Subject: new single bass drum pedal

Hello,

We sell drum hardware to working drummers and music schools, and we need a single bass drum pedal: a hinged footboard that swings a beater against the drumhead. We expect to sell 20,000 a year.

It clamps to the hoop of a 22 inch drum. The hoop is 580 mm across outside and 6 to 12 mm thick, and the drumhead lies 27 mm in from its rear edge. Players tighten the clamp with their fingers; reckon on 1.6 N m. The beater should strike anywhere from 280 to 340 mm above the floor. Players bring their own beaters, with rods of 6.0 to 6.35 mm, and set the height with a drum key (5.5 mm square).

For the feel, the beater should rest 40 to 65 degrees back from the drumhead. The toe end of the board should travel 25 to 45 mm, and 20 to 60 N at the toe should hold the beater on the head. Spring tension and rest angle must be set separately.

A hard player puts 300 N anywhere on the board, and the toe can push forward with 100 N. We want ten million strokes without a worn-out part. The pedal lives on stages and in damp vans, and must not creep on carpet or bare boards.

It has to go in a hardware bag and stand beside a hi-hat: at most 2.2 kg, and 180 mm wide by 360 mm long on the floor.

A double pedal will follow. Its second beater turns on its own shaft, in line with the first and driven from the left. The main structure should serve both.

We have our own press shop, machine shop and assembly line, and regular suppliers for forgings, castings, mouldings, extrusions, woodwork, springs, plating, painting and standard parts.

Regards,
Product manager, drum hardware

# The design

**1. What the foot and the drum ask for**

- The foot reaches up to a stop 206 mm from the heel hinge. From rest to the drumhead the drive pulls on the board with a lever of at least 207 mm, so there 300 N of foot gives at most 300 N in the drive.
- Finger torque of 1.6 N m on an M6 screw gives about 1600 / (0.2 × 6) = 1.3 kN of thrust.
- Ten million strokes call for rolling bearings on the beater's shaft and low stresses.

**2. A chain on a round wheel turns the shaft**

A leather strap 20 × 1.5 mm would carry 300 / 30 = 10 MPa and stretch in use. A rigid link on a 29 mm arm keeps its length, but between a 45° backswing and the drumhead the arm turns 99°. Its lever falls to cos 49.5° = 65 % at the ends, and it pushes the foot on the backswing.

A size 04C roller chain breaks at about 3.5 kN, can go slack, and keeps its 29.4 mm radius on a concentric wheel. The board turns 7.2° while the beater turns 54°, a ratio of 7.5. The wheel needs no teeth: the chain lies in a channel, and a 2.3 mm pin holds its last link. In double shear that pin sees 300 / (2 × 4.15) = 36 MPa.

**3. A short shaft leaves the left side free**

A shaft across both posts would block the second drive. With 129 mm between bearings it would also bend under 300 × 129 / 4 = 9.7 N m.

Instead an arm from the left post carries a middle bearing. The span drops to 83.5 mm and the moment to 4.4 N m, about 42 MPa in a 10 mm hexagon. The left housing stays empty behind a plug. The 17 mm gap beside it can take a second beater holder 13 mm wide.

The hexagon carries torque to wheel and holder without keys. The right bearing (608) locates the shaft; it floats in the middle one (698), which takes 300 × 64.5 / 83.5 = 232 N.

**4. One cast frame holds shaft, clamp and spring**

Bolted posts would put joints between the two bearings. At 20,000 a year a die pays, so posts, arm, housings, clamp lugs and hoop feet are one A380 aluminium casting. The middle seat (19 mm) is smaller than the right housing's shoulder bore (20 mm), so both are bored from the right in one clamping.

**5. The hoop is gripped by a rocking jaw**

A screw straight down on the hoop would stand between the toe of the board and the drumhead, where fingers hardly reach it. A jaw on a 6 mm pin brings the wing screw 68 mm back from the hoop's edge. Its levers of 54 and 20.5 mm turn 1.3 kN into about 3.5 kN of grip on a 12 mm hoop, and somewhat less on thinner ones, where the nose bears further out.

The nose is crowned, so it meets hoops of different thickness over the feet. A small spring opens the jaw. The worst places are the roots of the frame's lugs and of the jaw's nose and tail. They have blends of 4 to 12 mm, and a web inside each foot backs the lugs.

**6. The return spring stands outside the right post**

A 20 mm crank pulls a spring of 1.6 mm wire with 22 coils and a rate of 2.6 N/mm. It starts at 6 mm × 2.6 = 16 N. At the drumhead it is 9.6 mm longer and pulls 41 N on an 18 mm lever. That is 25 N in the chain and 28 N at the toe stop.

The spring's bolt passes through a slot curved about the shaft. Nuts on the bolt set the tension; sliding the bolt along the slot changes the rest angle at the same tension. A hanger on a roller keeps the pull in line with the bolt.

**7. Footboard and heel**

The board is an A380 shell 12 mm deep with a 3 mm skin and 4.5 mm walls. With 300 N at mid-length the moment is 300 × 237 / 4 = 17.8 N m, about 65 MPa with ribs ignored, against a yield of 160. The spine underneath ends before the wing screw.

A steel pin turns in two plastic bushes in the heel block. The toe stop's wall is 33 mm wide and 4 mm thick. At 100 N it sees 100 × 8 / 88 = 9 MPa. The stop's spigot is 1.5 mm long in a socket 1.8 mm deep, so the stop seats on its foot alone; at equal lengths two faces would compete as the seat.

**8. Beater**

The holder's bore is 6.4 mm, which takes both rod sizes, and a drum-key screw clamps the rod. With 300 N held on the board, the head presses with 300 × 29.4 / 172 = 51 N. The rod bends at the holder's mouth under 51 × 140 = 7.2 N m, or 340 MPa, so it is tempered bolt steel. The rod passes beside the shaft, so it can slide down. Set to strike at 280 mm, its tail ends 52 mm past the shaft, with its outer edge 19.5 mm to the side, and reaches √(52² + 19.5²) = 56 mm forward on the backswing. The drumhead is 61 mm from the shaft. A tail 15 mm longer would reach about 70 mm, and the beater could then go no lower than about 295 mm.

**9. Standing on the floor**

A 2.5 mm steel plate ties frame and heel together and weighs about 0.7 kg. At 4 mm the pedal would weigh about 2.37 kg, over the limit, so two embossed ribs stiffen the thin plate instead. Rubber pads 4 mm thick grip bare boards. Two spurs reach up to 4 mm into carpet.

**Making**

- Frame, jaw, heel, footboard, toe stop, wheel, holder: aluminium die castings. They need draft, even walls and rounded roots; holes are drilled, reamed or tapped afterwards. The hexagons are broached through.
- Crank and spring anchor: zinc die castings, chromed.
- Base plate: blanked, pierced and embossed DC01, powder coated. Pads: cut from flat rubber.
- Toe link: pressed and sintered steel. Its outline has two levels and its holes lie along the pressing direction.
- Shaft: turned from hexagon bar.
- Rod, hinge and wheel pins, spurs and special nuts: cold headed, any threads rolled or tapped, nickel plated. The tension bolt and hanger start as wire.
- Plug and roller: moulded in ABS and acetal.
- Bought: chain, bearings, circlip, E-clip, bushes, spring pins, wing screw, shoulder screw, drum-key screw, standard screws, felt head with washers and nut. The springs are coiled to order.

**Assembly**

1. Press the middle bearing into the frame and the right bearing on to the shaft.
2. Hold wheel and holder between the housings, slide the shaft in from the right and fit the circlip.
3. Fit plug, crank, set screws and spring anchor.
4. Fit opening spring, jaw and jaw pin, then the spurs with their springs.
5. Screw the base plate on from below and fit the wing screw.
6. Join heel, bushes, footboard and hinge pin; add toe stop and toe link.
7. Screw the heel to the plate, then bond the pads.
8. Pin the chain to the toe link and the wheel.
9. Fit roller, hanger, nuts, tension bolt and return spring.
10. Build the beater and clamp it in the holder.

**Check against the brief**

- Mass 2.2 kg: met as drawn, 1.95 kg. Stiffening the left post and arm isn't weighed yet and must add no more than 0.25 kg.
- Floor space 180 × 360 mm: met, 161 × 321 mm.
- Hoops of 6 to 12 mm: met by the geometry, but the fully open jaw clears a 12 mm hoop by only 0.3 mm. Casting tolerances can use that up, so the jaw's tail needs more room above the tray before the dies are ordered; grip to be tested.
- Striking height 280 to 340 mm: met by the geometry with the pedal's own beater, about 280 to 346 mm. At 280 mm the rod's tail clears the drumhead by 61 − 56 = 5 mm, and at 340 mm the rod still sits 26 mm deep in the holder. Players' own longer rods will stop higher and miss 280 mm. The buyer has to say how long a rod must reach it; that may take a shortened rod or a shaft further from the drumhead.
- Rods of 6.0 to 6.35 mm, drum key: met.
- Rest angle 40 to 65°: met at the basic setting, 54°. The beater's own weight should add about 7°, to be tested. The slot adds up to 19° away from the drum and nothing toward it, so 40 to 54° can't be set. If the buyer wants those angles too, the slot must run further toward the heel.
- Toe travel 25 to 45 mm: met, about 30 mm.
- Toe force 20 to 60 N: met, 28 N at the basic setting.
- Separate settings: met.
- 300 N on the board: met by calculation in the board's span; its ears and fork are to be tested.
- 100 N on the toe stop: met by calculation in its wall; its single screw is to be tested.
- Clamp at 1.6 N m: to be tested. The estimate at the lug roots is close to the 160 MPa yield, so a much harder hand may set the feet slightly. The stress there has to be worked out more closely, and the roots thickened if little is left, before the die is ordered.
- Ten million strokes: **missed**. At 300 N the middle bearing tilts by more than three times what it stands, until left post and arm are stiffened as described below. The strokes are then to be tested.
- Damp, creeping: to be tested. The springs are still bare steel and need a finish against rust.
- Double pedal: housing and gap provided; the second drive is still to be designed.

Other weak spots:

- The arm lets the middle bearing tilt by an estimated 0.6° at 300 N. A deep-groove ball bearing stands about 0.17°, so before the die is ordered left post and arm must become six times as stiff, for 0.1°; their sections have to be worked out and will add weight.
- With the foot lifted right off, the backswing may exceed the 45° allowed for. The model has no stop for it; the swing against the spring has to be worked out, and a stop added if it goes further.

The model doesn't have the stiffening yet: it still shows the left post and arm as they are.

design.py (build123d, millimetres) builds the pieces and their assembly, and ends with product, the parts list, where each made piece names the folder of its shop programs. Its other words: bodies: what moves as one, the first standing still; joins: how the copies of a body hold; joints: a tree, each at 0 in the pose drawn; holds_by: the pair that keeps a setting, or hand, or load; flexible: thin and springy; loops: pins that close a linkage; followers: pushed along until they touch; springs: their two ends; order: each copy with the way it comes from, and how far; show: about six seconds of the product at work; comes_out: pulls right out; slack: loose by nature, but captive; limp: a chain's hinge; digs: goes into the ground; in_place: wound, tied or threaded where it sits; carries: the load of its use; yearly: how many are made in a year; spec: the ratings, loads, sizes and flows of such a product. Part 1 of 2:

FILE: design.py
"""Chain-drive bass drum pedal. X runs along the shaft, +Y toward the heel, Z up."""
from math import acos, asin, atan2, cos, degrees, radians, sin, sqrt, tan

from build123d import *


WALL, DRAFT, CORE_DRAFT, ROOT_R = 3.5, 2, 3, 1  # die castings
COARSE = {3: 0.5, 4: 0.7, 5: 0.8, 6: 1}  # pitches of metric threads
FIT, LOOSE = 0.01, 0.03  # of bearing seats, and of slip fits
UP, DOWN = (Align.CENTER, Align.CENTER, Align.MIN), (Align.CENTER, Align.CENTER, Align.MAX)

# Base plate and pads. Outlines are (half width, y).
PAD_T, PLATE_T = 4, 2.5
DECK = PAD_T + PLATE_T
PLATE_PLAN, PLATE_CORNER = [(70, -49), (70, 22), (33, 272)], 7
RIB_X, RIB_Y, RIB_L, RIB_W, RIB_H = 20, 118, 130, 3, 2
FRONT_PAD_PLAN, HEEL_PAD_PLAN = [(67, -46), (67, 32)], [(38, 215), (30, 269)]
FRAME_SCREWS, HEEL_SCREW = [(42, -6), (44, 20)], (15, 240)
SPUR_AT, SPUR_HEAD_Z, SPUR_L, SPUR_HEAD_D, SPUR_HEAD_H, SPUR_POINT = (58, 20), 29, 27, 11, 4.5, 4
PLATE_HOLE, SPUR_HOLE, PAD_HOLE, PAD_CORNER = 5.5, 7, 10.5, 5
FRONT_PAD_HOLES, HEEL_PAD_HOLES = [*((at, PAD_HOLE) for at in FRAME_SCREWS), (SPUR_AT, SPUR_HOLE)], [(HEEL_SCREW, PAD_HOLE)]

# Frame. Side outlines are (y, z), front outlines (x, z).
AXIS_Z = 177
BASE_PLAN, FOOT_BLEND = [(20, -31), (25, -36), (44, -36), (45.5, -26.5), (67.5, -15), (68.5, 0), (67, 28), (36, 28), (30, 13)], 12
BASE_TOP, FLOOR_TOP, WING_TOP = 25, 17, 15
BASE_SIDE = [(-37, 0), (30, 0), (30, WING_TOP - 0.3), (13, WING_TOP), (9, BASE_TOP - 0.3), (0, BASE_TOP), (-13, BASE_TOP - 0.3), (-37, 11)]
FOOT_PLAN, FOOT_RAMP = [(22, -14), (24, -49), (44, -49), (45.5, -14)], 20  # behind the hoop the feet rise to the base
BASE_RIBS, HOLLOW_FRONT = [(22, 7), (FRAME_SCREWS[0][0], 5)], -23  # x and width of the ribs that carry the feet
FOOT_POCKET = (34.5, -36, 8, 18)  # middle and size
LUG_CORE_AT, LUG_CORE = (22, -28), (4, 3)  # cored under each lug's root: diameter and depth
HOOP_R, HOOP_Z, HOOP_Y = 290, 13.5, -34  # hoop of a 22 inch bass drum: outer radius, lowest line, edge
LUG_X, LUG_TOP, LUG_FRONT, LUG_REAR, CHANNEL_X = 25, 33, -30, 9, 17.3
LUG_EDGE, LUG_BLEND, WEB_PLAN = 2, 4.5, [(16, BASE_PLAN[0][1]), (25, -40)]  # blends and webs between lugs and feet
TRAY_X, TRAY_END, ANVIL_Z = 23.5, 46, 11.5  # tray under the jaw's tail
POST_IN, POST_OUT, POST_FOOT, POST_KNEE, POST_DEPTH, POST_TAPER, POST_WALL = 52, 63, 44, 100, 12, 10, 3.5
MOUNT_X, MOUNT_W, MOUNT_TOP = 69, 10, 54
MOUNT_SCREWS, MOUNT_POCKET = (38.5, 47.5), 6
HOUSING_D, HOUSING_IN, HOUSING_OUT = 29, 42, 70.5
MIDDLE_IN, MIDDLE_OUT = 14, 25
ARM_T, ARM_ROOT, ARM_TOP = 7, 132, 160
# Both seats open toward the crank. The right bearing locates the shaft, which floats in the middle one.
BEARING_BORE, BEARING_D, BEARING_W, INNER_RING_D, SHOULDER_D = 8, 22, 7, 12.5, 20  # ball bearing 608
MIDDLE_D, MIDDLE_W, MIDDLE_RING_D, MIDDLE_SHOULDER_D = 19, 6, 11.5, 17  # ball bearing 698
CLIP_X, CLIP_GROOVE, CLIP_W = 1.4 - HOUSING_OUT, 23, 1.1  # groove for circlip DIN 472 22 x 1
RIGHT_SEAT, MIDDLE_SEAT, LEAD_IN = CLIP_X + CLIP_W + BEARING_W, MIDDLE_OUT - 3, 0.3  # x of the shoulders
SEAT_D, MIDDLE_SEAT_D = BEARING_D + FIT, MIDDLE_D - FIT  # H7 and N7
PLUG_BORE, PLUG_D, PLUG_TAPER, PLUG_X, PLUG_WALL, PLUG_SCREW_X = 22.2, 21.9, 1, 48, 2, 56

# Hoop clamp
JAW_PIVOT, PIN_D, JAW_PIN_L = (-20, 25.5), 6, 50
JAW_HALF, JAW_WALL, JAW_BORE, NOSE_Z, TAIL_Z, TAIL_TOP = 17, 6, 6.2, 25, 14, 21
JAW_TOP = [(-49, 34.5), (-4, 45.5), (27, TAIL_TOP + 0.5), (42, TAIL_TOP)]
JAW_BOTTOM = [(-36, 30), (-28, 19.5), (-24, 18), (-16, 18), (13, 19.5), (20, TAIL_Z)]
NOSE_Y, NOSE_R, NOSE_L, HOOP_T = -40.5, 20, 13, 12  # the nose is crowned both ways, and meets hoops of 6 to 12 over the feet
NOSE_BLEND, TAIL_BLEND = 4, 12  # at the roots of nose and tail, where the underside is in tension
NOSE_RIB_X, NOSE_RIB_W = 4.2, 3
WING_Y, WING_TURN = 34, 46
WING_L, WING_SPAN, WING_H, WING_T, WING_BOSS = 25, 33, 17, 3.3, (6.5, 5.5, 8)
OPENER_Y, OPENER_SEAT, OPENER_TOP, OPENER_D, OPENER_WIRE = -27, 13, 34, 6, 0.7  # spring that opens the jaw

# Heel and footboard. The board's outlines are (half width, distance from the hinge).
HINGE, KNUCKLE_X = (208, 20), 19.3
HINGE_D, HINGE_PLAY, HINGE_PIN_L, HINGE_HEAD, HINGE_HEAD_L, HINGE_SLOT = 5, 0.05, 68, 6, 9, (1, 1.6)  # the pin screws into the left ear
HEEL_PLAN, HEEL_FRONT_Z, HEEL_REAR_Z = [(36.5, 216.5), (36, 237), (28.5, 265)], 24.5, 21
BUSH_D, BUSH_L, BUSH_FLANGE, BUSH_T = 7, 5, 11, 1
BOARD_ANGLE, BOARD_T, BOARD_RIM, TREAD_DEPTH, TREAD_T, TREAD_RIB_W = 21.5, 12, 4, 1.2, 3, 5
TOE_PIN, TOE_PIN_D, TOE_PIN_L, TOE_X, FORK_X, EAR_X = 229.5, 4, 35, 18, 10.2, 20.6
BOARD_EDGE = [(36.5, 16), (23, 37), (40, 142), (TOE_X, 197)]
EAR_POCKET, EAR_SLOT = [(25, 5.5), (33, 5.5), (33, 15), (22.5, 31), (22.5, 11)], (28, 2.5, 4.5, 11)
BOARD_WALL, SPINE_W, SPINE_END, SPINE_RUN_OUT = 4.5, 2.5, 150, 30  # the spine ends short of the wing screw
TREAD_RIBS = [(0, 34, 95), (-9, 89, 147), (9, 89, 147), (0, 141, 194)]  # x, from, to
STOP_Y, STOP_W, STOP_L, STOP_H, STOP_FOOT, STOP_WALL, STOP_BOSS = 214, 33, 16, 11, 3, 4, 11
SPIGOT, SPIGOT_H, SOCKET_H = 8, 1.5, 1.8  # the stop seats on its foot alone
LINK_R, LINK_W, LINK_EYE, TONGUE_T, TONGUE_R, TONGUE_NECK, TONGUE_BACK_R = 4.5, 20, (7.5, -9.3), 4.6, 3, 4, 5.5
LINK_BAND_R, LINK_BAND_END, LINK_BLEND = LINK_R + 1.5, 2, 0.8  # the band is as high as a punch's least wall, and ends blunt behind the pin

# Roller chain 04C (ANSI 25)
PITCH, LINKS, PLATE_H, PLATE_WAIST, LINK_T = 6.35, 24, 6, 4.6, 0.8
ROLLER_D, CHAIN_PIN_D, CHAIN_BORE, INNER_W, CHAIN_W = 3.3, 2.3, 2.4, 4.8, 7.9
WRAP_STEP = 360 / 29
CHAIN_R = PITCH / 2 / sin(radians(WRAP_STEP / 2))

# Shaft and what it carries. Angles run from +Y (the heel) over the top.
STROKE, OVERRUN, BACKSWING, LEAN, ROD_ANGLE = 54, 4, 45, 8, 42.5  # the drumhead ends the stroke; a lowered beater swings further
HEX, HEX_BORE, HUB_D, HEX_TURN = 10, 10.1, 24, LEAN - ROD_ANGLE
JOURNAL_D, MIDDLE_JOURNAL_D, CRANK_SEAT_D = BEARING_BORE + FIT / 2, BEARING_BORE - FIT, BEARING_BORE - LOOSE  # k5, g6 and a slip fit
SHAFT_END, HEX_END, HEX_LEAD_D = MIDDLE_SEAT + 2, MIDDLE_SEAT - MIDDLE_W - 1, 9.6
WHEEL_R, WHEEL_W, CHANNEL_W, WHEEL_FROM, WHEEL_TO, WHEEL_RIM = 32.5, 12.6, 8.4, 27, 229, 22.5
FLOOR_R = CHAIN_R - PLATE_H / 2 - 0.03
WHEEL_HUB, WHEEL_RECESS = (-11.5, 9.5), 0.8
ANCHOR_BOSS_R, ANCHOR_GAP, ANCHOR_BORE = 4, INNER_W + 0.1, 2.35  # at the chain's end the cheeks close in on the last link
ANCHOR_HEAD_D, ANCHOR_HEAD_H, ANCHOR_GRIP, ANCHOR_PIN_L, ANCHOR_GROOVE_D, ANCHOR_GROOVE_W = 4, 1.2, WHEEL_W + 0.2, 14.5, 1.5, 0.45  # for E-clip DIN 6799 1.5
HOLDER_X, HOLDER_W, HOLDER_L, HOLDER_BACK, HOLDER_FRONT = -18, 13, 32, 3, 23
HOLDER_POCKET = (9.5, 7.5)
HOLDER_PANEL, PANEL_SIZE, PANEL_DEPTH = (26, 12), (6.5, 11), 0.4
ROD_D, ROD_BORE, ROD_OFFSET, ROD_START, CLAMP_AT, KEY_SCREW_L = 6, 6.4, 16.5, 12, 21, 12
HEAD_AT, HEAD_D, HEAD_L, HEAD_EDGE, SQUEEZE = 155, 50, 36, 7, 1
COLLAR_D, COLLAR_L, WASHER_D, WASHER_T, ROD_THREAD = 8.5, 3.5, 25, 1.2, 14
HEAD_RECESS = 4  # for the upper washer and the nut
HEAD_TOP = HEAD_AT + HEAD_L - HEAD_RECESS - 2 * SQUEEZE
ROD_END = HEAD_TOP + WASHER_T + 8
CRANK_X, CRANK_T, CRANK_W, CRANK_TOP, CRANK_R, FLAT, FLAT_L = -80, 8, 14, 10, 20, 3.4, 6

# Return spring. Distances run from the shaft along the spring's line.
SPRING_X = CRANK_X - 3
AXLE_D, AXLE_L, SHEAVE_D, SHEAVE_W, SHEAVE_GROOVE, SHEAVE_SLOT, SHEAVE_BORE = 5.5, 6, 13.5, 5.7, 10, 3, 5.8
HANGER_WIRE, HANGER_R, EYE_R, EYE_AT, HOOK_ANGLE, HOOK_TAIL, HANGER_SPLAY = 2.5, 9.5, 2.5, 42.5, 165, 10, 5.5
HANGER_APEX = CRANK_R - (SHEAVE_GROOVE + HANGER_WIRE) / 2
HANGER_SPAN = EYE_AT - HANGER_APEX - HANGER_R
HANGER_SLOPE = degrees(asin((HANGER_R - EYE_R) / HANGER_SPAN))
HANGER_LEG = HANGER_SPAN * cos(radians(HANGER_SLOPE))
SPRING_D, SPRING_WIRE, SPRING_COILS, SPRING_FREE, SPRING_L, SPRING_AT = 12, 1.6, 22, 56, 62, EYE_AT + 0.1
BOLT_D, BOLT_L, BOLT_EYE, BOLT_EYE_D = 5, 48, 3.5, 2.5
BOLT_AT = SPRING_AT + SPRING_L - 0.3 - BOLT_EYE
ARC_R, ARC_T, ARC_L, ARC_OUT, ARC_IN, SLOT_W, SLOT_ENDS = 118, 5.5, 60, 7.5, 12.5, 5.5, (-24, 17.5)
FLANGE_T, FLANGE_W, FLANGE_TOP, FLANGE_BOTTOM = 4, 19, 62, 33
CHEEK_H, CHEEK_GAP = 2.5, MOUNT_W + 0.4  # the flange straddles the post's pad
LOCK_NUT_D, LOCK_NUT_H, LONG_NUT_AF, LONG_NUT_L = 15, 6.5, 10, 18
LOCK_NUT_AT = sqrt(ARC_R**2 - (LOCK_NUT_D / 2 - 0.6) ** 2) - LOCK_NUT_H
SPUR_SPRING_D, SPUR_SPRING_WIRE, SPUR_SEAT = 9, 0.8, WING_TOP - 0.05


def mirrored(half):
    return [*half, *((-x, y) for x, y in reversed(half))]


def pairs(*points):
    return [(side * x, y) for x, y in points for side in (-1, 1)]


def polar(r, angle):
    return Vector(r * cos(radians(angle)), r * sin(radians(angle)))


def heading(v):
    return degrees(atan2(v.Y, v.X))


def corners(sketch, points):
    """The sketch's corners at these points, on both sides."""
    return [sketch.vertices().sort_by_distance((*p, 0))[0] for p in pairs(*points)]


def plate_holes():
    return [(p, PLATE_HOLE) for p in pairs(*FRAME_SCREWS, HEEL_SCREW)] + [(p, SPUR_HOLE) for p in pairs(SPUR_AT)]


def pin_cone(d, depth, draft=CORE_DRAFT):
    """Radii and length of a drafted core pin or boss."""
    return d / 2, d / 2 - depth * sin(radians(draft)), depth


def chain_pins(board_angle=BOARD_ANGLE):
    """The chain's pins as (y, z) from the shaft: up from the toe link, then round the wheel."""
    toe = Vector(HINGE[0], HINGE[1] - AXIS_Z) + Vector(-TOE_PIN - LINK_EYE[0], LINK_EYE[1]).rotate(Axis.Z, -board_angle)
    run = polar(CHAIN_R, heading(toe) - degrees(acos(CHAIN_R / toe.length))) - toe
    pins = [toe + run.normalized() * PITCH * k for k in range(int(run.length / PITCH) + 1)]
    last = pins[-1]
    first = heading(last) - degrees(acos((last.length**2 + CHAIN_R**2 - PITCH**2) / (2 * last.length * CHAIN_R)))
    return pins + [polar(CHAIN_R, first - k * WRAP_STEP) for k in range(LINKS + 1 - len(pins))]


PINS = chain_pins()
WHEEL_PIN = PINS[-1].rotate(Axis.Z, -LEAN)


def tapped(at, along, d, depth):
    pitch = COARSE[d]
    return {"at": at, "along": along, "d": round(d - pitch, 1), "depth": depth + 2 * pitch, "tap": d, "tap_depth": depth}


def reamed(at, along, d, depth):
    return {"at": at, "along": along, "d": round(d - 0.2, 1), "depth": depth, "ream": d}


def drilled(at, along, d, depth):
    return {"at": at, "along": along, "d": d, "depth": depth}


def cutters(holes):
    """What the drill, tap and reamer take away."""
    solids = []
    for hole in holes:
        r, depth = hole["d"] / 2, hole["depth"]
        wide, reach = hole.get("tap", hole.get("ream", hole["d"])) / 2, hole.get("tap_depth", depth - 0.5)
        with BuildPart() as cutter:
            with BuildSketch(Plane.XZ):
                Polygon((0, 0), (wide, 0), (wide, reach), (r, reach + 0.01), (r, depth), (0, depth + 0.6 * r), align=None)
            revolve(axis=Axis.Z)
        solids.append(Plane(hole["at"], z_dir=hole["along"]).location * cutter.part)
    return solids


FRAME_BORES = [  # from x, to x, and the diameter at each
    (-HOUSING_OUT, LEAD_IN - HOUSING_OUT, SEAT_D + 2 * LEAD_IN, SEAT_D), (CLIP_X, CLIP_X + CLIP_W, CLIP_GROOVE, CLIP_GROOVE),
    (-HOUSING_OUT, RIGHT_SEAT, SEAT_D, SEAT_D), (RIGHT_SEAT, -HOUSING_IN, SHOULDER_D, SHOULDER_D),
    (MIDDLE_IN, MIDDLE_IN + LEAD_IN, MIDDLE_SEAT_D + 2 * LEAD_IN, MIDDLE_SEAT_D), (MIDDLE_IN, MIDDLE_SEAT, MIDDLE_SEAT_D, MIDDLE_SEAT_D), (MIDDLE_SEAT, MIDDLE_OUT, MIDDLE_SHOULDER_D, MIDDLE_SHOULDER_D),
    (HOUSING_IN, HOUSING_OUT, 2 * pin_cone(PLUG_BORE, HOUSING_OUT - HOUSING_IN, PLUG_TAPER)[1], PLUG_BORE),
]
FRAME_HOLES = [
    *(tapped((*at, DECK), (0, 0, 1), 5, 13) for at in pairs(*FRAME_SCREWS)),
    *(tapped((*at, DECK), (0, 0, 1), 6, 11) for at in pairs(SPUR_AT)),
    *(tapped((-MOUNT_X, 0, z), (1, 0, 0), 4, 11.5) for z in MOUNT_SCREWS),
    tapped((PLUG_SCREW_X, 0, AXIS_Z + HOUSING_D / 2), (0, 0, -1), 3, 6),
    drilled((-LUG_X - 1, *JAW_PIVOT), (1, 0, 0), PIN_D, 2 * LUG_X + 3),
    drilled((0, OPENER_Y, FLOOR_TOP), (0, 0, -1), OPENER_D + 0.5, FLOOR_TOP - OPENER_SEAT),
]
JAW_HOLES = [drilled((-JAW_HALF, *JAW_PIVOT), (1, 0, 0), JAW_BORE, 2 * JAW_HALF + 2), tapped((0, WING_Y, TAIL_Z), (0, 0, 1), 6, 12)]
HEEL_HOLES = [*(tapped((*at, DECK), (0, 0, 1), 5, 10) for at in pairs(HEEL_SCREW)), reamed((-KNUCKLE_X - 1, *HINGE), (1, 0, 0), BUSH_D, 2 * KNUCKLE_X + 3)]
BOARD_HOLES = [
    {**tapped((-BOARD_EDGE[0][0], 0, 0), (1, 0, 0), HINGE_HEAD, HINGE_HEAD_L + 3), "depth": HINGE_PIN_L + 1},
    drilled((-TOE_X, TOE_PIN, 0), (1, 0, 0), TOE_PIN_D, 2 * TOE_X + 1),
    drilled((0, STOP_Y, BOARD_T / 2 - SOCKET_H), (0, 0, -1), 4.5, 4),
]
STOP_HOLES = [tapped((0, 0, -SPIGOT_H), (0, 0, 1), 4, 6.8)]
LINK_HOLES = [((0, 0), TOE_PIN_D), (LINK_EYE, CHAIN_BORE)]
WHEEL_HOLES = [tapped((0, -HUB_D / 2, 0), (0, 1, 0), 5, 9), drilled((WHEEL_PIN.X, WHEEL_PIN.Y, WHEEL_W / 2), (0, 0, -1), ANCHOR_BORE, WHEEL_W + 1)]
HOLDER_HOLES = [
    tapped(tuple(polar(-HUB_D / 2, HEX_TURN + 90)), tuple(polar(1, HEX_TURN + 90)), 5, 9),
    drilled((HOLDER_L, ROD_OFFSET, 0), (-1, 0, 0), ROD_BORE, HOLDER_L + 1),
    tapped((CLAMP_AT, HOLDER_BACK, 0), (0, 1, 0), 6, ROD_OFFSET - HOLDER_BACK + 1),
]
CRANK_HOLES = [reamed((0, 0, 0), (0, 0, 1), BEARING_BORE, CRANK_T + 6), tapped((0, -CRANK_R, 0), (0, 0, 1), 4, CRANK_T + 2), tapped((0, CRANK_TOP, CRANK_T / 2), (0, -1, 0), 4, 8)]
ANCHOR_HOLES = [drilled((-MOUNT_X - SPRING_X, 0, z - AXIS_Z), (-1, 0, 0), 4.5, FLANGE_T + 1) for z in MOUNT_SCREWS]


def make_base_plate():
    with BuildPart() as plate:
        with BuildSketch() as plan:
            Polygon(*mirrored(PLATE_PLAN), align=None)
            fillet(plan.vertices(), PLATE_CORNER)
            for at, d in plate_holes():
                with Locations(at):
                    Circle(d / 2, mode=Mode.SUBTRACT)
        extrude(amount=PLATE_T)
        for z, mode in ((PLATE_T, Mode.ADD), (0, Mode.SUBTRACT)):  # embossed ribs
            with BuildSketch(Plane.XY.offset(z)):
                with Locations(*pairs((RIB_X, RIB_Y))):
                    SlotOverall(RIB_L + 2 * RIB_H, RIB_W + 2 * RIB_H, rotation=90)
            extrude(amount=RIB_H, taper=45, mode=mode)
    return plate.part


def make_pad(outline, holes):
    with BuildPart() as pad:
        with BuildSketch() as plan:
            Polygon(*mirrored(outline), align=None)
            fillet(plan.vertices(), PAD_CORNER)
            for at, d in holes:
                with Locations(*pairs(at)):
                    Circle(d / 2, mode=Mode.SUBTRACT)
        extrude(amount=PAD_T)
    return pad.part


def make_front_pad():
    return make_pad(FRONT_PAD_PLAN, FRONT_PAD_HOLES)


def make_heel_pad():
    return make_pad(HEEL_PAD_PLAN, HEEL_PAD_HOLES)


def round_hoop(section, lowest, radius):
    """A side outline swung about the drum's axis, which lies one radius above the height lowest."""
    axis = Axis((0, 0, lowest + radius), (0, 1, 0))
    return Solid.revolve(section.face().rotate(axis, -15), 30, axis)


def hoop_seat():
    """The room above the feet, level under the hoop."""
    with BuildSketch(Plane.YZ) as seat:
        knee, front = Vector(HOOP_Y + FOOT_BLEND * tan(radians(FOOT_RAMP / 2)), HOOP_Z), FOOT_PLAN[1][1] - 1
        Polygon((front, HOOP_Z), knee, knee + polar(40, FOOT_RAMP), (front, LUG_TOP), align=None)
        fillet(seat.vertices().sort_by_distance(knee)[0], FOOT_BLEND)
    return round_hoop(seat.sketch, HOOP_Z, HOOP_R)

def frame_base():
    """The cross member with its wings, and the two feet that the hoop lies on."""
    with BuildPart() as base:
        with BuildSketch(Plane.XY.offset(DECK)) as plan:
            Polygon(*mirrored(BASE_PLAN), align=None)
            fillet(corners(plan, BASE_PLAN[3:4]), FOOT_BLEND)
            fillet(corners(plan, BASE_PLAN[:3] + BASE_PLAN[4:5] + BASE_PLAN[6:7]), 3)
            fillet(corners(plan, BASE_PLAN[7:]), 5)
        extrude(amount=BASE_TOP - DECK + 1, taper=CORE_DRAFT)
        with BuildSketch(Plane.YZ) as side:
            Polygon(*BASE_SIDE, align=None)
            fillet([side.vertices().sort_by_distance((*BASE_SIDE[k], 0))[0] for k in (3, 4, 6)], 3)
        extrude(amount=HOUSING_OUT, both=True, mode=Mode.INTERSECT)
        fillet(base.faces().filter_by(lambda f: 0.03 < f.normal_at().Z < 0.07).edges() & base.faces().filter_by(lambda f: f.normal_at().Z > 0.2).edges(), 1.5)
        with BuildPart() as feet:
            with BuildSketch(Plane.XY.offset(DECK)) as plan:
                Polygon(*FOOT_PLAN, align=None)
                fillet(plan.vertices(), 3)
            extrude(amount=BASE_TOP - DECK, taper=CORE_DRAFT)
            add(hoop_seat(), mode=Mode.SUBTRACT)
            fillet(feet.faces().filter_by(lambda f: 0.03 < f.normal_at().Z < 0.07).edges() & feet.faces().filter_by(lambda f: f.normal_at().Z > 0.2).edges(), 1.2)
            mirror(about=Plane.YZ)
    return base.part

def frame_hollow():
    with BuildPart() as hollow:  # the room under the base
        with BuildSketch(Plane.XY.offset(DECK)):
            Polygon(*mirrored(BASE_PLAN[3:]), align=None)
            offset(amount=-WALL, kind=Kind.INTERSECTION)
            with Locations((0, HOLLOW_FRONT)):
                Rectangle(200, SPUR_AT[1] - 6 - HOLLOW_FRONT, align=(Align.CENTER, Align.MIN), mode=Mode.INTERSECT)
            for x, width in BASE_RIBS:
                with Locations(*pairs((x, 0))):
                    Rectangle(width, 100, mode=Mode.SUBTRACT)
        extrude(amount=BASE_TOP - DECK - WALL + 1, taper=CORE_DRAFT)
        with BuildSketch(Plane.YZ):
            Polygon(*BASE_SIDE, align=None)
            offset(amount=-WALL, kind=Kind.INTERSECTION)
        extrude(amount=HOUSING_OUT, both=True, mode=Mode.INTERSECT)
        with Locations((0, 0, FLOOR_TOP - WALL)):  # lower under the jaw's channel
            Box(2 * BASE_RIBS[0][0], 100, BASE_TOP, align=UP, mode=Mode.SUBTRACT)
        with Locations(*[(*at, BASE_TOP) for at in pairs(FRAME_SCREWS[0])]):  # screw bosses
            Cone(*pin_cone(11.5, BASE_TOP - DECK, DRAFT), rotation=(180, 0, 0), align=UP, mode=Mode.SUBTRACT)
        with BuildSketch(Plane.XY.offset(DECK)):  # in the feet
            with Locations(*pairs(FOOT_POCKET[:2])):
                RectangleRounded(*FOOT_POCKET[2:], 2)
        extrude(amount=HOOP_Z - DECK - 2.5, taper=CORE_DRAFT)
        with BuildPart() as cores:  # under the lugs
            with Locations(*[(*at, DECK) for at in pairs(LUG_CORE_AT)]):
                Cone(*pin_cone(*LUG_CORE), align=UP)
            fillet(cores.edges().group_by(Axis.Z)[-1], ROOT_R)
    return hollow.part


def housing(x0, x1, bore0=BEARING_D, bore1=BEARING_D):
    """A bearing housing on the shaft's axis, its ends coned for draft."""
    with BuildPart() as barrel:
        with BuildSketch(Plane.XY.offset(AXIS_Z)) as section:
            Polygon((x0, 0), (x1, 0), (x1, bore1 / 2), (x1 - 0.5, HOUSING_D / 2), (x0 + 0.5, HOUSING_D / 2), (x0, bore0 / 2), align=None)
            fillet(section.vertices().group_by(Axis.Y)[-1], 1.5)
        revolve(axis=Axis((0, 0, AXIS_Z), (1, 0, 0)))
    return barrel.part


def frame_post():
    """The left post, hollowed from behind, with the pad that takes a spring anchor."""
    with BuildPart() as post:
        with BuildSketch(Plane.XZ):
            Polygon((POST_FOOT, BASE_TOP - 2), (POST_OUT, BASE_TOP - 2), (POST_OUT, AXIS_Z), (POST_IN, AXIS_Z), (POST_IN, POST_KNEE), align=None)
        extrude(amount=POST_DEPTH / 2, both=True, taper=POST_TAPER)
        fillet([e for side in (0, -1) for e in post.edges().group_by(Axis.Y)[side] if e.length > 50], 1.5)
        with BuildSketch(Plane.YZ.offset(POST_OUT - POST_WALL)):
            Polygon((-MOUNT_W / 2, DECK), (MOUNT_W / 2, DECK), (MOUNT_W / 2, MOUNT_TOP - 0.5), (0, MOUNT_TOP), (-MOUNT_W / 2, MOUNT_TOP - 0.5), align=None)
        extrude(amount=MOUNT_X - POST_OUT + POST_WALL)
        with BuildPart(mode=Mode.SUBTRACT) as recess:
            with BuildSketch(Plane.XZ.offset(-POST_DEPTH / 2)) as mouth:
                inner, outer, top = POST_IN + POST_WALL, POST_OUT - POST_WALL, AXIS_Z - HOUSING_D / 2 + 1
                Polygon((POST_FOOT + POST_WALL + 1, BASE_TOP + 1), (outer, BASE_TOP + 1), (outer, top), (inner, top), (inner, POST_KNEE), align=None)
                fillet(mouth.vertices(), 1.8)
            extrude(amount=POST_DEPTH / 2 + 0.5, taper=CORE_DRAFT)
            fillet(recess.faces().sort_by(Axis.Y)[0].edges(), ROOT_R)
    return post.part


def frame_lugs():
    """The block of the jaw's lugs. Its root is blended into the feet, whose load it takes."""
    front, rear = WEB_PLAN[-1][1], FOOT_PLAN[0][1] + 2
    with BuildPart() as lugs:
        for depth in (-LUG_FRONT, -LUG_REAR):
            with BuildSketch(Plane.XZ):
                with Locations((0, HOOP_Z - 2)):
                    Rectangle(2 * LUG_X, LUG_TOP - HOOP_Z + 2, align=(Align.CENTER, Align.MIN))
            extrude(amount=depth, taper=1)
        fillet([e for e in lugs.edges().filter_by(Axis.X) if e.center().Z > LUG_TOP - 1 and abs(e.center().Y) > 1], 5.5)
        fillet(lugs.edges().filter_by(lambda e: abs(e.center().X) > 1 and e.center().Y < -1 and e.center().Z > HOOP_Z), LUG_EDGE)
        with BuildPart():  # flush with the feet
            with Locations((0, (front + rear) / 2, DECK)):
                Box(2 * (LUG_X + LUG_BLEND + 1), rear - front, BASE_TOP - DECK, align=UP)
            add(hoop_seat(), mode=Mode.SUBTRACT)
        fillet(lugs.edges(Select.NEW).filter_by(lambda e: e.center().Y < rear - 1), LUG_BLEND)
        with BuildSketch(Plane.XY.offset(DECK)):  # leaves a web inside each foot
            Polygon(*mirrored(WEB_PLAN), align=None)
        extrude(amount=FLOOR_TOP + LUG_BLEND - DECK, dir=(0, 0, 1), taper=-CORE_DRAFT, mode=Mode.SUBTRACT)
    return lugs.part


def frame_tray():
    """Carries the wing screw's thrust back to the jaw's lugs."""
    with BuildPart() as tray:
        with BuildSketch(Plane.YZ):
            Polygon((LUG_REAR - 2, DECK), (TRAY_END, DECK), (TRAY_END, ANVIL_Z + 2), (LUG_REAR - 2, BASE_TOP + 1), align=None)
        extrude(amount=TRAY_X + 1, both=True)
        with BuildSketch(Plane.XY.offset(DECK)) as plan:
            Polygon(*mirrored([(TRAY_X + 0.5, 0), (TRAY_X - 1, TRAY_END)]), align=None)
            fillet(plan.vertices().group_by(Axis.Y)[-1], 3)
        extrude(amount=BASE_TOP, mode=Mode.INTERSECT)
    return tray.part


def make_frame(cast=False):
    with BuildPart() as frame:
        add(frame_base())
        add(frame_lugs())
        add(frame_tray())
        for depth in (40, -BASE_PLAN[-1][1] - 1):  # channel between them
            with BuildSketch(Plane.XZ):
                with Locations((0, FLOOR_TOP)):
                    Rectangle(2 * CHANNEL_X, LUG_TOP, align=(Align.CENTER, Align.MIN))
            extrude(amount=depth, taper=-1, mode=Mode.SUBTRACT)
        with BuildSketch(Plane.XZ.offset(-BASE_PLAN[-1][1])):  # it drops to the tray's floor
            with Locations((0, ANVIL_Z + (WING_Y - BASE_PLAN[-1][1]) * tan(radians(1)))):
                RectangleRounded(2 * CHANNEL_X + 1, LUG_TOP, ROOT_R, align=(Align.CENTER, Align.MIN))
        extrude(amount=-TRAY_END, taper=-1, mode=Mode.SUBTRACT)
        post = frame_post()
        add([post, post.mirror(Plane.YZ)])
        for side, top in ((-1, MOUNT_SCREWS[0] - 5), (1, MOUNT_TOP - 4)):  # pockets in the pads
            with BuildSketch(Plane.YZ.offset(side * MOUNT_X)):
                with Locations((0, (BASE_TOP + top) / 2)):
                    SlotOverall(top - BASE_TOP, 4, rotation=90)
            extrude(amount=-side * MOUNT_POCKET, taper=CORE_DRAFT, mode=Mode.SUBTRACT)
        add(frame_hollow(), mode=Mode.SUBTRACT)
        with BuildSketch(Plane.XY.offset(DECK)):  # stop for the hoop and seat of the opening spring
            Polygon(*mirrored([(2.5, HOOP_Y), (5.5, OPENER_Y - 2), (6, OPENER_Y + 2)]), align=None)
        extrude(amount=FLOOR_TOP - DECK - 0.6, taper=CORE_DRAFT)
        with BuildSketch(Plane.XZ):  # arm to the middle housing
            Polygon((POST_IN + 2, ARM_ROOT), (POST_IN + 2, ARM_TOP), (MIDDLE_OUT - 2, ARM_TOP + 4), (MIDDLE_OUT - 2, ARM_TOP + 8), (MIDDLE_IN + 2, ARM_TOP + 8), (MIDDLE_IN + 2, ARM_TOP), (MIDDLE_OUT + 3, ARM_TOP - 5), align=None)
        extrude(amount=ARM_T / 2, both=True, taper=POST_TAPER)
        add([housing(-HOUSING_OUT, -HOUSING_IN, bore1=SHOULDER_D), housing(MIDDLE_IN, MIDDLE_OUT, bore1=SHOULDER_D), housing(HOUSING_IN, HOUSING_OUT)])
        if not cast:
            with BuildSketch(Plane.XY.offset(AXIS_Z)):
                for x0, x1, d0, d1 in FRAME_BORES:
                    Polygon((x0, 0), (x1, 0), (x1, d1 / 2), (x0, d0 / 2), align=None)
            revolve(axis=Axis((0, 0, AXIS_Z), (1, 0, 0)), mode=Mode.SUBTRACT)
            add(cutters(FRAME_HOLES), mode=Mode.SUBTRACT)
    return frame.part


def make_housing_plug():
    length = HOUSING_OUT - PLUG_X
    with BuildPart() as plug:
        Cone(*pin_cone(PLUG_D, length, PLUG_TAPER), align=UP)
        fillet(plug.edges().group_by(Axis.Z)[-1], 1.5)
        Cone(*pin_cone(PLUG_D - 2 * PLUG_WALL, length - PLUG_WALL, PLUG_TAPER), align=UP, mode=Mode.SUBTRACT)
        fillet(plug.edges(Select.LAST).group_by(Axis.Z)[-1], 0.5)
    return plug.part


def make_jaw(cast=False):
    with BuildPart() as jaw:
        with BuildSketch(Plane.XY.offset(TAIL_Z)) as plan:
            Polygon(*mirrored([(JAW_HALF, JAW_TOP[0][0] - 0.5), (JAW_HALF, 20), (9, JAW_TOP[-1][0])]), align=None)
            fillet(plan.vertices().group_by(Axis.Y)[0], 2)
            fillet(plan.vertices().filter_by(lambda v: v.Y > 0), 6)
        extrude(amount=40, taper=1.5)
        with BuildSketch(Plane.YZ) as side:
            (nose, nose_top), *_, (tail, _) = JAW_TOP
            Polygon((nose - 1, 0), (tail + 1, 0), (tail + 1, TAIL_TOP), *JAW_TOP[-2:0:-1], (nose - 1, nose_top), align=None)
            fillet([side.vertices().sort_by_distance((*p, 0))[0] for p in JAW_TOP[1:3]], 12)
        extrude(amount=JAW_HALF + 1, both=True, mode=Mode.INTERSECT)
        fillet(jaw.faces().filter_by(lambda f: f.normal_at().Z > 0.5).edges().filter_by(lambda e: abs(e.center().X) > 1 or not nose + 2 < e.center().Y < tail - 2), ROOT_R)
        add(under_jaw(), mode=Mode.SUBTRACT)
        with BuildPart(mode=Mode.SUBTRACT) as hollow:  # hollow underside
            with BuildSketch(Plane.XY.offset(TAIL_Z)):
                Polygon(*mirrored([(JAW_HALF - JAW_WALL, nose + WALL + 1), (JAW_HALF - JAW_WALL, 19), (8.5, WING_Y - 8)]), align=None)
                with Locations(*pairs((NOSE_RIB_X, nose))):  # ribs that share the grip
                    RectangleRounded(NOSE_RIB_W, 2 * NOSE_L, 1.4, mode=Mode.SUBTRACT)
            extrude(amount=40, taper=DRAFT)
            with BuildSketch(Plane.YZ):
                Polygon(*[(y, z - WALL - 0.5) for y, z in JAW_TOP], (tail, 0), (nose, 0), align=None)
            extrude(amount=JAW_HALF, both=True, mode=Mode.INTERSECT)
            fillet(hollow.edges().filter_by(lambda e: e.center().Z > TAIL_Z + 0.1), ROOT_R)
            with Locations((0, OPENER_Y, OPENER_TOP)):  # seat and peg for the opening spring
                Cone(*pin_cone(OPENER_D + 2, 6, -CORE_DRAFT), align=UP, mode=Mode.SUBTRACT)
                Cone(*pin_cone(OPENER_D - 2, 3), rotation=(180, 0, 0), align=UP, mode=Mode.SUBTRACT)
        if not cast:
            add(cutters(JAW_HOLES), mode=Mode.SUBTRACT)
    return jaw.part


def under_jaw():
    """All that lies below the jaw's lower outline and its crowned nose."""
    with BuildPart() as under:
        with BuildSketch(Plane.YZ) as side:
            Polygon((-100, -50), (100, -50), (100, TAIL_Z), *reversed(JAW_BOTTOM), (-100, JAW_BOTTOM[0][1]), align=None)
            fillet(side.vertices().sort_by_distance((*JAW_BOTTOM[-2], 0))[0], TAIL_BLEND)
        extrude(amount=50, both=True)
        with BuildSketch(Plane.YZ, mode=Mode.PRIVATE) as crown:
            with Locations((NOSE_Y, NOSE_Z + NOSE_R)):
                Circle(NOSE_R)
        add(round_hoop(crown.sketch, NOSE_Z, HOOP_R - HOOP_T), mode=Mode.SUBTRACT)
        fillet(under.edges().sort_by_distance((0, JAW_BOTTOM[0][0], JAW_BOTTOM[0][1]))[0], NOSE_BLEND)
    return under.part


def make_heel(cast=False):
    (_, front), _, (_, rear) = HEEL_PLAN
    with BuildPart() as heel:
        for wall, mode in ((0, Mode.ADD), (WALL, Mode.SUBTRACT)):
            with BuildPart(mode=mode) as shell:
                with BuildSketch(Plane.XY.offset(DECK)) as plan:
                    Polygon(*mirrored(HEEL_PLAN), align=None)
                    offset(amount=-wall, kind=Kind.INTERSECTION)
                    fillet(plan.vertices().group_by(Axis.Y)[1], 30)
                    fillet(plan.vertices().group_by(Axis.Y)[0] + plan.vertices().group_by(Axis.Y)[-1], 2.5)
                extrude(amount=HEEL_FRONT_Z, taper=CORE_DRAFT)
                split(bisect_by=Plane((0, front, HEEL_FRONT_Z - wall), z_dir=(0, HEEL_FRONT_Z - HEEL_REAR_Z, rear - front)), keep=Keep.BOTTOM)
                fillet(shell.faces().sort_by(Axis.Z)[-1].edges(), 1)
        with Locations(*[(*at, DECK) for at in pairs(HEEL_SCREW)]):  # screw bosses
            Cone(*pin_cone(10, HEEL_REAR_Z - DECK, -CORE_DRAFT), align=UP)
        with BuildPart():  # knuckle
            with BuildSketch(Plane.YZ):
                with Locations(HINGE):
                    Circle(BOARD_T / 2)
                Polygon((HINGE[0] - BOARD_T / 2 - 0.6, DECK), (front + 2, DECK), (front + 2, HINGE[1] + 2), (HINGE[0], HINGE[1] + 2), (HINGE[0] - BOARD_T / 2, HINGE[1]), align=None)
            extrude(amount=KNUCKLE_X + 1, both=True)
            with BuildSketch(Plane.XZ.offset(-HINGE[0])):
                Polygon(*mirrored([(KNUCKLE_X + 0.2, DECK), (KNUCKLE_X - 0.2, HINGE[1] + BOARD_T / 2 + 1)]), align=None)
            extrude(amount=BOARD_T, both=True, mode=Mode.INTERSECT)
        with BuildSketch(Plane.XY.offset(DECK)):  # cored from below
            with Locations((0, HINGE[0] + 1.5)):
                RectangleRounded(2 * (KNUCKLE_X - WALL), BOARD_T - WALL, 1.5)
        extrude(amount=HINGE[1] - DECK - BOARD_T / 2 - 1, taper=CORE_DRAFT, mode=Mode.SUBTRACT)
        if not cast:
            add(cutters(HEEL_HOLES), mode=Mode.SUBTRACT)
    return heel.part


def board_inset(inset, start, end):
    """The footboard's outline drawn in, between two distances from the hinge."""
    with BuildSketch() as plan:
        Polygon(*mirrored([(BOARD_EDGE[1][0], 0), *BOARD_EDGE[1:], (TOE_X, TOE_PIN)]), align=None)
        offset(amount=-inset, kind=Kind.INTERSECTION)
        fillet(corners(plan, BOARD_EDGE[2:]), 20)
        with Locations((0, (start + end) / 2)):
            Rectangle(100, end - start, mode=Mode.INTERSECT)
    return plan.sketch


def make_footboard(cast=False):
    half = BOARD_T / 2
    with BuildPart() as board:
        with BuildSketch(Plane.XY.offset(-half)) as plan:
            ears = [(EAR_X, half + 1), (EAR_X, -half), (BOARD_EDGE[0][0], -half)]
            fork = [(TOE_X, TOE_PIN + half), (FORK_X, TOE_PIN + half), (FORK_X, TOE_PIN - half)]
            Polygon(*mirrored(ears + BOARD_EDGE + fork), align=None)
            fillet(corners(plan, BOARD_EDGE[:2]), 8)
            fillet(corners(plan, BOARD_EDGE[2:]), 24)
        extrude(amount=BOARD_T, taper=DRAFT)
        with BuildSketch(Plane.YZ) as side:  # rounded over both pins
            Polygon((-half, -half), (TOE_PIN + half, -half), (TOE_PIN + half, half), (-half, half), align=None)
            fillet(side.vertices().group_by(Axis.Y)[-1], half - 1)
        extrude(amount=50, both=True, mode=Mode.INTERSECT)
        fillet(board.edges().filter_by(lambda e: e.center().Z > 0 and abs(e.center().X) > TOE_X - 2 and abs(e.tangent_at(0.5).X) < 0.9 and e.center().Y > 0), 0.8)
        with BuildSketch(Plane.XY.offset(half)):  # sunken tread with raised ribs
            add(board_inset(BOARD_RIM + 0.5, half + BOARD_RIM + 1, STOP_Y - STOP_L / 2 - 1))
            for x, start, end in TREAD_RIBS:
                with Locations((x, (start + end) / 2)):
                    SlotOverall(end - start, TREAD_RIB_W, rotation=90, mode=Mode.SUBTRACT)
        extrude(amount=-TREAD_DEPTH, mode=Mode.SUBTRACT)
        with BuildPart(mode=Mode.SUBTRACT) as hollow:  # hollow underside with a spine
            with BuildSketch(Plane.XY.offset(-half)):
                add(board_inset(BOARD_WALL, half + BOARD_WALL, TOE_PIN - half - 2.5))
                Rectangle(SPINE_W, SPINE_END, align=(Align.CENTER, Align.MIN), mode=Mode.SUBTRACT)
            extrude(amount=BOARD_T - TREAD_DEPTH - TREAD_T, taper=CORE_DRAFT)
            with BuildSketch(Plane.XY.offset(-half)) as pockets:
                Polygon(*EAR_POCKET, align=None)
                fillet(pockets.vertices(), 1.8)
                mirror(about=Plane.YZ)
                with Locations(EAR_SLOT[:2]):  # in the ear that takes the pin's point
                    RectangleRounded(*EAR_SLOT[2:], 1.8)
            extrude(amount=BOARD_T - TREAD_T + 0.2, taper=CORE_DRAFT)
            fillet([e for f in hollow.faces().filter_by(Plane.XY) if f.center().Z > 0 for e in f.edges()], ROOT_R)
        with BuildSketch(Plane.YZ):  # the spine runs out
            Polygon((SPINE_END - SPINE_RUN_OUT, -half), (SPINE_END + 1, -half), (SPINE_END + 1, 0), align=None)
        extrude(amount=SPINE_W, both=True, mode=Mode.SUBTRACT)
        with BuildSketch(Plane.XY.offset(half)):  # socket of the toe stop
            with Locations((0, STOP_Y)):
                RectangleRounded(SPIGOT + 0.4, SPIGOT + 0.4, 1)
        extrude(amount=-SOCKET_H, taper=DRAFT, mode=Mode.SUBTRACT)
        if not cast:
            add(cutters(BOARD_HOLES), mode=Mode.SUBTRACT)
    return board.part


def make_toe_stop(cast=False):
    back = -STOP_L / 2
    with BuildPart() as stop:
        with BuildSketch():
            RectangleRounded(STOP_W, STOP_L, 2)
        extrude(amount=STOP_H, taper=CORE_DRAFT)
        with BuildSketch(Plane.YZ) as side:
            Polygon((back, 0), (-back, 0), (-back, STOP_FOOT + 1), (back + STOP_WALL + 2, STOP_H), (back, STOP_H), align=None)
            fillet(side.vertices().group_by(Axis.Y)[-1], 2.5)
        extrude(amount=STOP_W / 2, both=True, mode=Mode.INTERSECT)
        with BuildPart(mode=Mode.SUBTRACT) as scoops:
            with BuildSketch(Plane.XY.offset(STOP_FOOT)):
                with Locations(*pairs((STOP_BOSS / 2 + STOP_L, back + STOP_WALL + STOP_L))):
                    RectangleRounded(2 * STOP_L, 2 * STOP_L, 4)
            extrude(amount=STOP_H, taper=-CORE_DRAFT)
            fillet(scoops.edges().group_by(Axis.Z)[0], 3)
        with BuildSketch():  # square spigot
            RectangleRounded(SPIGOT, SPIGOT, 1)
        extrude(amount=-SPIGOT_H, taper=DRAFT)
        if not cast:
            add(cutters(STOP_HOLES), mode=Mode.SUBTRACT)
    return stop.part

def toe_link_levels():
    """Outlines of the barrel, and of the band with the chain's tongue."""
    with BuildSketch() as barrel:  # its flat back lies on the fork's root, at that face's draft
        low, high = (-BOARD_T / 2 - (BOARD_T / 2 + z) * tan(radians(DRAFT)) for z in (-LINK_R, LINK_R))
        Polygon((low, -LINK_R), (LINK_R, -LINK_R), (LINK_R, LINK_R), (high, LINK_R), align=None)
        fillet(barrel.vertices().group_by(Axis.X)[-1], LINK_R - 0.1)
    with BuildSketch() as band:
        Polygon((-LINK_BAND_END, -LINK_BAND_R), (LINK_BAND_R, -LINK_BAND_R), (LINK_BAND_R, LINK_BAND_R), (-LINK_BAND_END, LINK_BAND_R), align=None)
        fillet(band.vertices().group_by(Axis.X)[-1], LINK_BAND_R - 0.1)
        fillet(band.vertices().sort_by_distance((-LINK_BAND_END, LINK_BAND_R, 0))[0], LINK_BLEND)
        reach, drop, top = LINK_EYE[0] + TONGUE_R, LINK_EYE[1] - TONGUE_R, LINK_EYE[1] + TONGUE_R
        Polygon((low, -LINK_R), (low, drop), (reach, drop), (reach, top), (TONGUE_NECK, top), (TONGUE_NECK, 0), (0, LINK_R), (high, LINK_R), align=None)
        fillet(band.vertices().group_by(Axis.X)[-1], TONGUE_R - 0.1)
        fillet(band.vertices().sort_by_distance((low, drop, 0))[0], TONGUE_BACK_R)
        fillet(band.vertices().sort_by_distance((TONGUE_NECK, top, 0))[:2], LINK_BLEND)
    return barrel.sketch, band.sketch

def make_toe_link():
    with BuildPart() as link:
        for outline, width in zip(toe_link_levels(), (LINK_W, TONGUE_T)):
            extrude(outline, amount=width / 2, both=True)
        for at, d in LINK_HOLES:
            with Locations(at):
                Hole(d / 2)
    return link.part


def make_hinge_pin():
    """A headless screw: its thread sits in one ear, and its point is tightened against the floor of the other."""
    r = (HINGE_D - HINGE_PLAY) / 2
    with BuildPart() as pin:
        with BuildSketch(Plane.XZ):
            Polygon((0, 0), (HINGE_HEAD / 2 - 0.5, 0), (HINGE_HEAD / 2, 0.5), (HINGE_HEAD / 2, HINGE_HEAD_L - 0.5), (r, HINGE_HEAD_L), (r, HINGE_PIN_L), (r - 1, HINGE_PIN_L + 0.6), (0, HINGE_PIN_L + 0.6), align=None)
        revolve(axis=Axis.Z)
        Box(HINGE_HEAD, *HINGE_SLOT, align=UP, mode=Mode.SUBTRACT)
    return pin.part


def hexagon_bore():
    with BuildPart() as bore:
        with BuildSketch():
            RegularPolygon(HEX_BORE / 2, 6, major_radius=False)
        extrude(amount=HUB_D, both=True)
    return bore.part


def wheel_channel(reach=WHEEL_R + 2):
    """The chain's channel, its flanks drafted. It is narrow at the last link's pin."""
    with BuildPart() as channel:
        for width, start in ((ANCHOR_GAP, 0), (CHANNEL_W, heading(WHEEL_PIN) + WRAP_STEP / 2)):
            with BuildSketch(Plane.XZ.rotated((0, 0, start))):
                mouth = width / 2 + (reach - FLOOR_R) * sin(radians(CORE_DRAFT))
                Polygon((FLOOR_R, -width / 2), (reach, -mouth), (reach, mouth), (FLOOR_R, width / 2), align=None)
            revolve(axis=Axis.Z, revolution_arc=270 - start)
    return channel.part


def make_chain_wheel(cast=False):
    with BuildPart() as wheel:
        with BuildSketch() as plan:
            Circle(WHEEL_R)
            nib = WHEEL_TO - 7
            Polygon((0, 0), polar(WHEEL_RIM, nib), polar(WHEEL_RIM + 1, WHEEL_TO), polar(60, WHEEL_TO), (60, -60), polar(60, WHEEL_FROM), align=None, mode=Mode.SUBTRACT)
            fillet(plan.vertices().sort_by_distance(polar(WHEEL_R, WHEEL_TO))[0], 6)
            with Locations(WHEEL_PIN):  # boss for the chain's pin
                Circle(ANCHOR_BOSS_R)
            fillet(plan.vertices().filter_by(lambda v: (Vector(v) - WHEEL_PIN).length < ANCHOR_BOSS_R + 0.1), 1.5)
        extrude(amount=WHEEL_W / 2, taper=DRAFT)
        fillet(wheel.edges().group_by(Axis.Z)[-1], 0.7)
        mirror(about=Plane.XY)
        with BuildSketch(mode=Mode.PRIVATE) as pocket:
            add(plan.sketch)
            Circle(WHEEL_RIM + WALL, mode=Mode.INTERSECT)
            offset(amount=-WALL)
            Circle(HUB_D / 2 + 0.2, mode=Mode.SUBTRACT)
            fillet(pocket.vertices(), 2)
        extrude(pocket.sketch.moved(Pos(0, 0, -WHEEL_W / 2)), amount=WHEEL_RECESS, taper=CORE_DRAFT, mode=Mode.SUBTRACT)  # sunken web
        extrude(pocket.sketch.moved(Pos(0, 0, WHEEL_W / 2)), amount=WALL + WHEEL_RECESS - WHEEL_W, taper=CORE_DRAFT, mode=Mode.SUBTRACT)  # in the far side
        add(wheel_channel(), mode=Mode.SUBTRACT)
        for length, turn in zip(WHEEL_HUB, (180, 0)):
            Cone(*pin_cone(HUB_D, abs(length), DRAFT), rotation=(turn, 0, 0), align=UP)
        if not cast:
            add([hexagon_bore(), *cutters(WHEEL_HOLES)], mode=Mode.SUBTRACT)
    return wheel.part


def make_wheel_pin():
    with BuildPart() as pin:
        Cylinder(CHAIN_PIN_D / 2, ANCHOR_PIN_L, align=UP)
        Cylinder(ANCHOR_HEAD_D / 2, ANCHOR_HEAD_H, align=DOWN)
        chamfer(pin.edges().group_by(Axis.Z)[0] + pin.edges().group_by(Axis.Z)[-1], 0.3)
        with Locations((0, 0, ANCHOR_GRIP)):
            add(tube(ANCHOR_HEAD_D, ANCHOR_GROOVE_D, ANCHOR_GROOVE_W), mode=Mode.SUBTRACT)
    return pin.part


def make_beater_holder(cast=False):
    with BuildPart() as holder:
        with BuildSketch() as plan:
            Polygon((1, HOLDER_BACK), (HOLDER_L, HOLDER_BACK), (HOLDER_L, HOLDER_FRONT), (1, HOLDER_FRONT), align=None)
            Circle(HUB_D / 2)
            fillet(plan.vertices(), 1.5)
        extrude(amount=HOLDER_W / 2, both=True, taper=1.5)
        fillet(holder.faces().sort_by(Axis.Z)[0].edges() + holder.faces().sort_by(Axis.Z)[-1].edges(), 1)
        with BuildSketch(Plane.XY.offset(-HOLDER_W / 2)):  # sunken panel
            with Locations(HOLDER_PANEL):
                RectangleRounded(*PANEL_SIZE, 0.8)
        extrude(amount=PANEL_DEPTH, taper=POST_TAPER, mode=Mode.SUBTRACT)
        with Locations((*HOLDER_POCKET, HOLDER_W / 2)):  # cored from the far side
            Cone(*pin_cone(5.5, HOLDER_W - WALL), rotation=(180, 0, 0), align=UP, mode=Mode.SUBTRACT)
        if not cast:
            add([hexagon_bore().rotate(Axis.Z, HEX_TURN), *cutters(HOLDER_HOLES)], mode=Mode.SUBTRACT)
    return holder.part


def make_crank(cast=False):
    with BuildPart() as crank:
        with BuildSketch(Plane.XY.offset(CRANK_T)) as plan:
            Polygon(*mirrored([(CRANK_W / 2, -CRANK_R - CRANK_W / 2), (CRANK_W / 2, CRANK_TOP)]), align=None)
            fillet(plan.vertices().group_by(Axis.Y)[0], CRANK_W / 2 - 0.5)
            fillet(plan.vertices().group_by(Axis.Y)[-1], 2.5)
        extrude(amount=-CRANK_T, taper=1)
        fillet(crank.faces().sort_by(Axis.Z)[0].edges(), 0.8)
        with Locations((0, 0, CRANK_T)):  # boss against the bearing's inner ring
            Cone(*pin_cone(INNER_RING_D - 0.5, RIGHT_SEAT - BEARING_W - CRANK_X - CRANK_T), align=UP)
        with Locations((0, -CRANK_R / 2 - 1, CRANK_T)):  # cored from behind
            Cone(*pin_cone(CRANK_W - 6, CRANK_T - 3), rotation=(180, 0, 0), align=UP, mode=Mode.SUBTRACT)
        if not cast:
            add(cutters(CRANK_HOLES), mode=Mode.SUBTRACT)
    return crank.part


def make_shaft():
    """Along its own Z, which is the product's X."""
    with BuildPart() as shaft:
        with BuildSketch(Plane.XY.offset(RIGHT_SEAT)):
            RegularPolygon(HEX / 2, 6, major_radius=False)
        extrude(amount=HEX_END - RIGHT_SEAT)
        with Locations((0, 0, HEX_END)):  # lead-in for the hubs
            Cone(HEX_LEAD_D / 2 + HEX_END - RIGHT_SEAT, HEX_LEAD_D / 2, HEX_END - RIGHT_SEAT, align=DOWN, mode=Mode.INTERSECT)
        for start, end, d in ((CRANK_X, RIGHT_SEAT, CRANK_SEAT_D), (RIGHT_SEAT - BEARING_W, RIGHT_SEAT, JOURNAL_D), (HEX_END, SHAFT_END, MIDDLE_JOURNAL_D)):
            with Locations((0, 0, start)):
                Cylinder(d / 2, end - start, align=UP)
        chamfer(shaft.edges().group_by(Axis.Z)[0] + shaft.edges().group_by(Axis.Z)[-1], 0.5)
        with Locations((0, FLAT, CRANK_X + CRANK_T / 2)):  # flat for the crank's set screw
            Box(BEARING_BORE, BEARING_BORE, FLAT_L, align=(Align.CENTER, Align.MIN, Align.CENTER), mode=Mode.SUBTRACT)
    return shaft.part


def make_beater_rod():
    with BuildPart() as rod:
        with Locations((0, 0, ROD_START)):
            Cylinder(ROD_D / 2, ROD_END - ROD_START, align=UP)
        chamfer(rod.edges().filter_by(GeomType.CIRCLE), 0.5)
        with Locations((0, 0, HEAD_AT - WASHER_T)):
            Cylinder(COLLAR_D / 2, COLLAR_L, align=DOWN)
        fillet(rod.edges().filter_by(GeomType.CIRCLE).filter_by(lambda e: e.radius > ROD_D / 2 + 0.1), 0.4)
    return rod.part


def make_beater_head():
    with BuildPart() as head:
        Cylinder(HEAD_D / 2, HEAD_L, align=UP)
        fillet(head.edges().filter_by(GeomType.CIRCLE), HEAD_EDGE)
        with Locations((0, 0, HEAD_L)):
            CounterBoreHole(ROD_D / 2, WASHER_D / 2 + 0.5, HEAD_RECESS)
    return head.part


def make_roller():
    with BuildPart() as roller:
        Cylinder(SHEAVE_D / 2, SHEAVE_W)
        with BuildSketch(Plane.XZ):
            with Locations((SHEAVE_GROOVE / 2, 0)):
                SlotOverall(SHEAVE_D, SHEAVE_SLOT, align=(Align.MIN, Align.CENTER))
        revolve(axis=Axis.Z, mode=Mode.SUBTRACT)
        Hole(SHEAVE_BORE / 2)
    return roller.part


def hanger_path():
    """Half of the hanger, from its apex at the origin down -Y to the end of a hook."""
    with BuildLine(Plane.XY.rotated((HANGER_SPLAY / 2, 0, 0))) as path:
        loop = JernArc((0, 0), (1, 0), HANGER_R, -90 - HANGER_SLOPE)
        leg = PolarLine(loop @ 1, HANGER_LEG, direction=loop % 1)
        hook = JernArc(leg @ 1, leg % 1, EYE_R, -HOOK_ANGLE)
        PolarLine(hook @ 1, HOOK_TAIL, direction=hook % 1)
    return path.wire()


def make_hanger():
    """A wire loop whose two hooks pass each other and form the spring's eye."""
    with BuildPart() as hanger:
        with BuildSketch(Plane.YZ):
            Circle(HANGER_WIRE / 2)
        sweep(path=hanger_path())
        add(hanger.part.rotate(Axis.Y, 180))
    return hanger.part


def tube(outer, inner, length):
    with BuildPart() as sleeve:
        with BuildSketch():
            Circle(outer / 2)
            Circle(inner / 2, mode=Mode.SUBTRACT)
        extrude(amount=length)
    return sleeve.part


def make_return_spring():
    return tube(SPRING_D, SPRING_D - 2 * SPRING_WIRE, SPRING_L)


def make_opening_spring():
    return tube(OPENER_D, OPENER_D - 2 * OPENER_WIRE, OPENER_TOP - OPENER_SEAT)


def make_spur_spring():
    return tube(SPUR_SPRING_D, SPUR_SPRING_D - 2 * SPUR_SPRING_WIRE, SPUR_HEAD_Z - SPUR_SEAT)
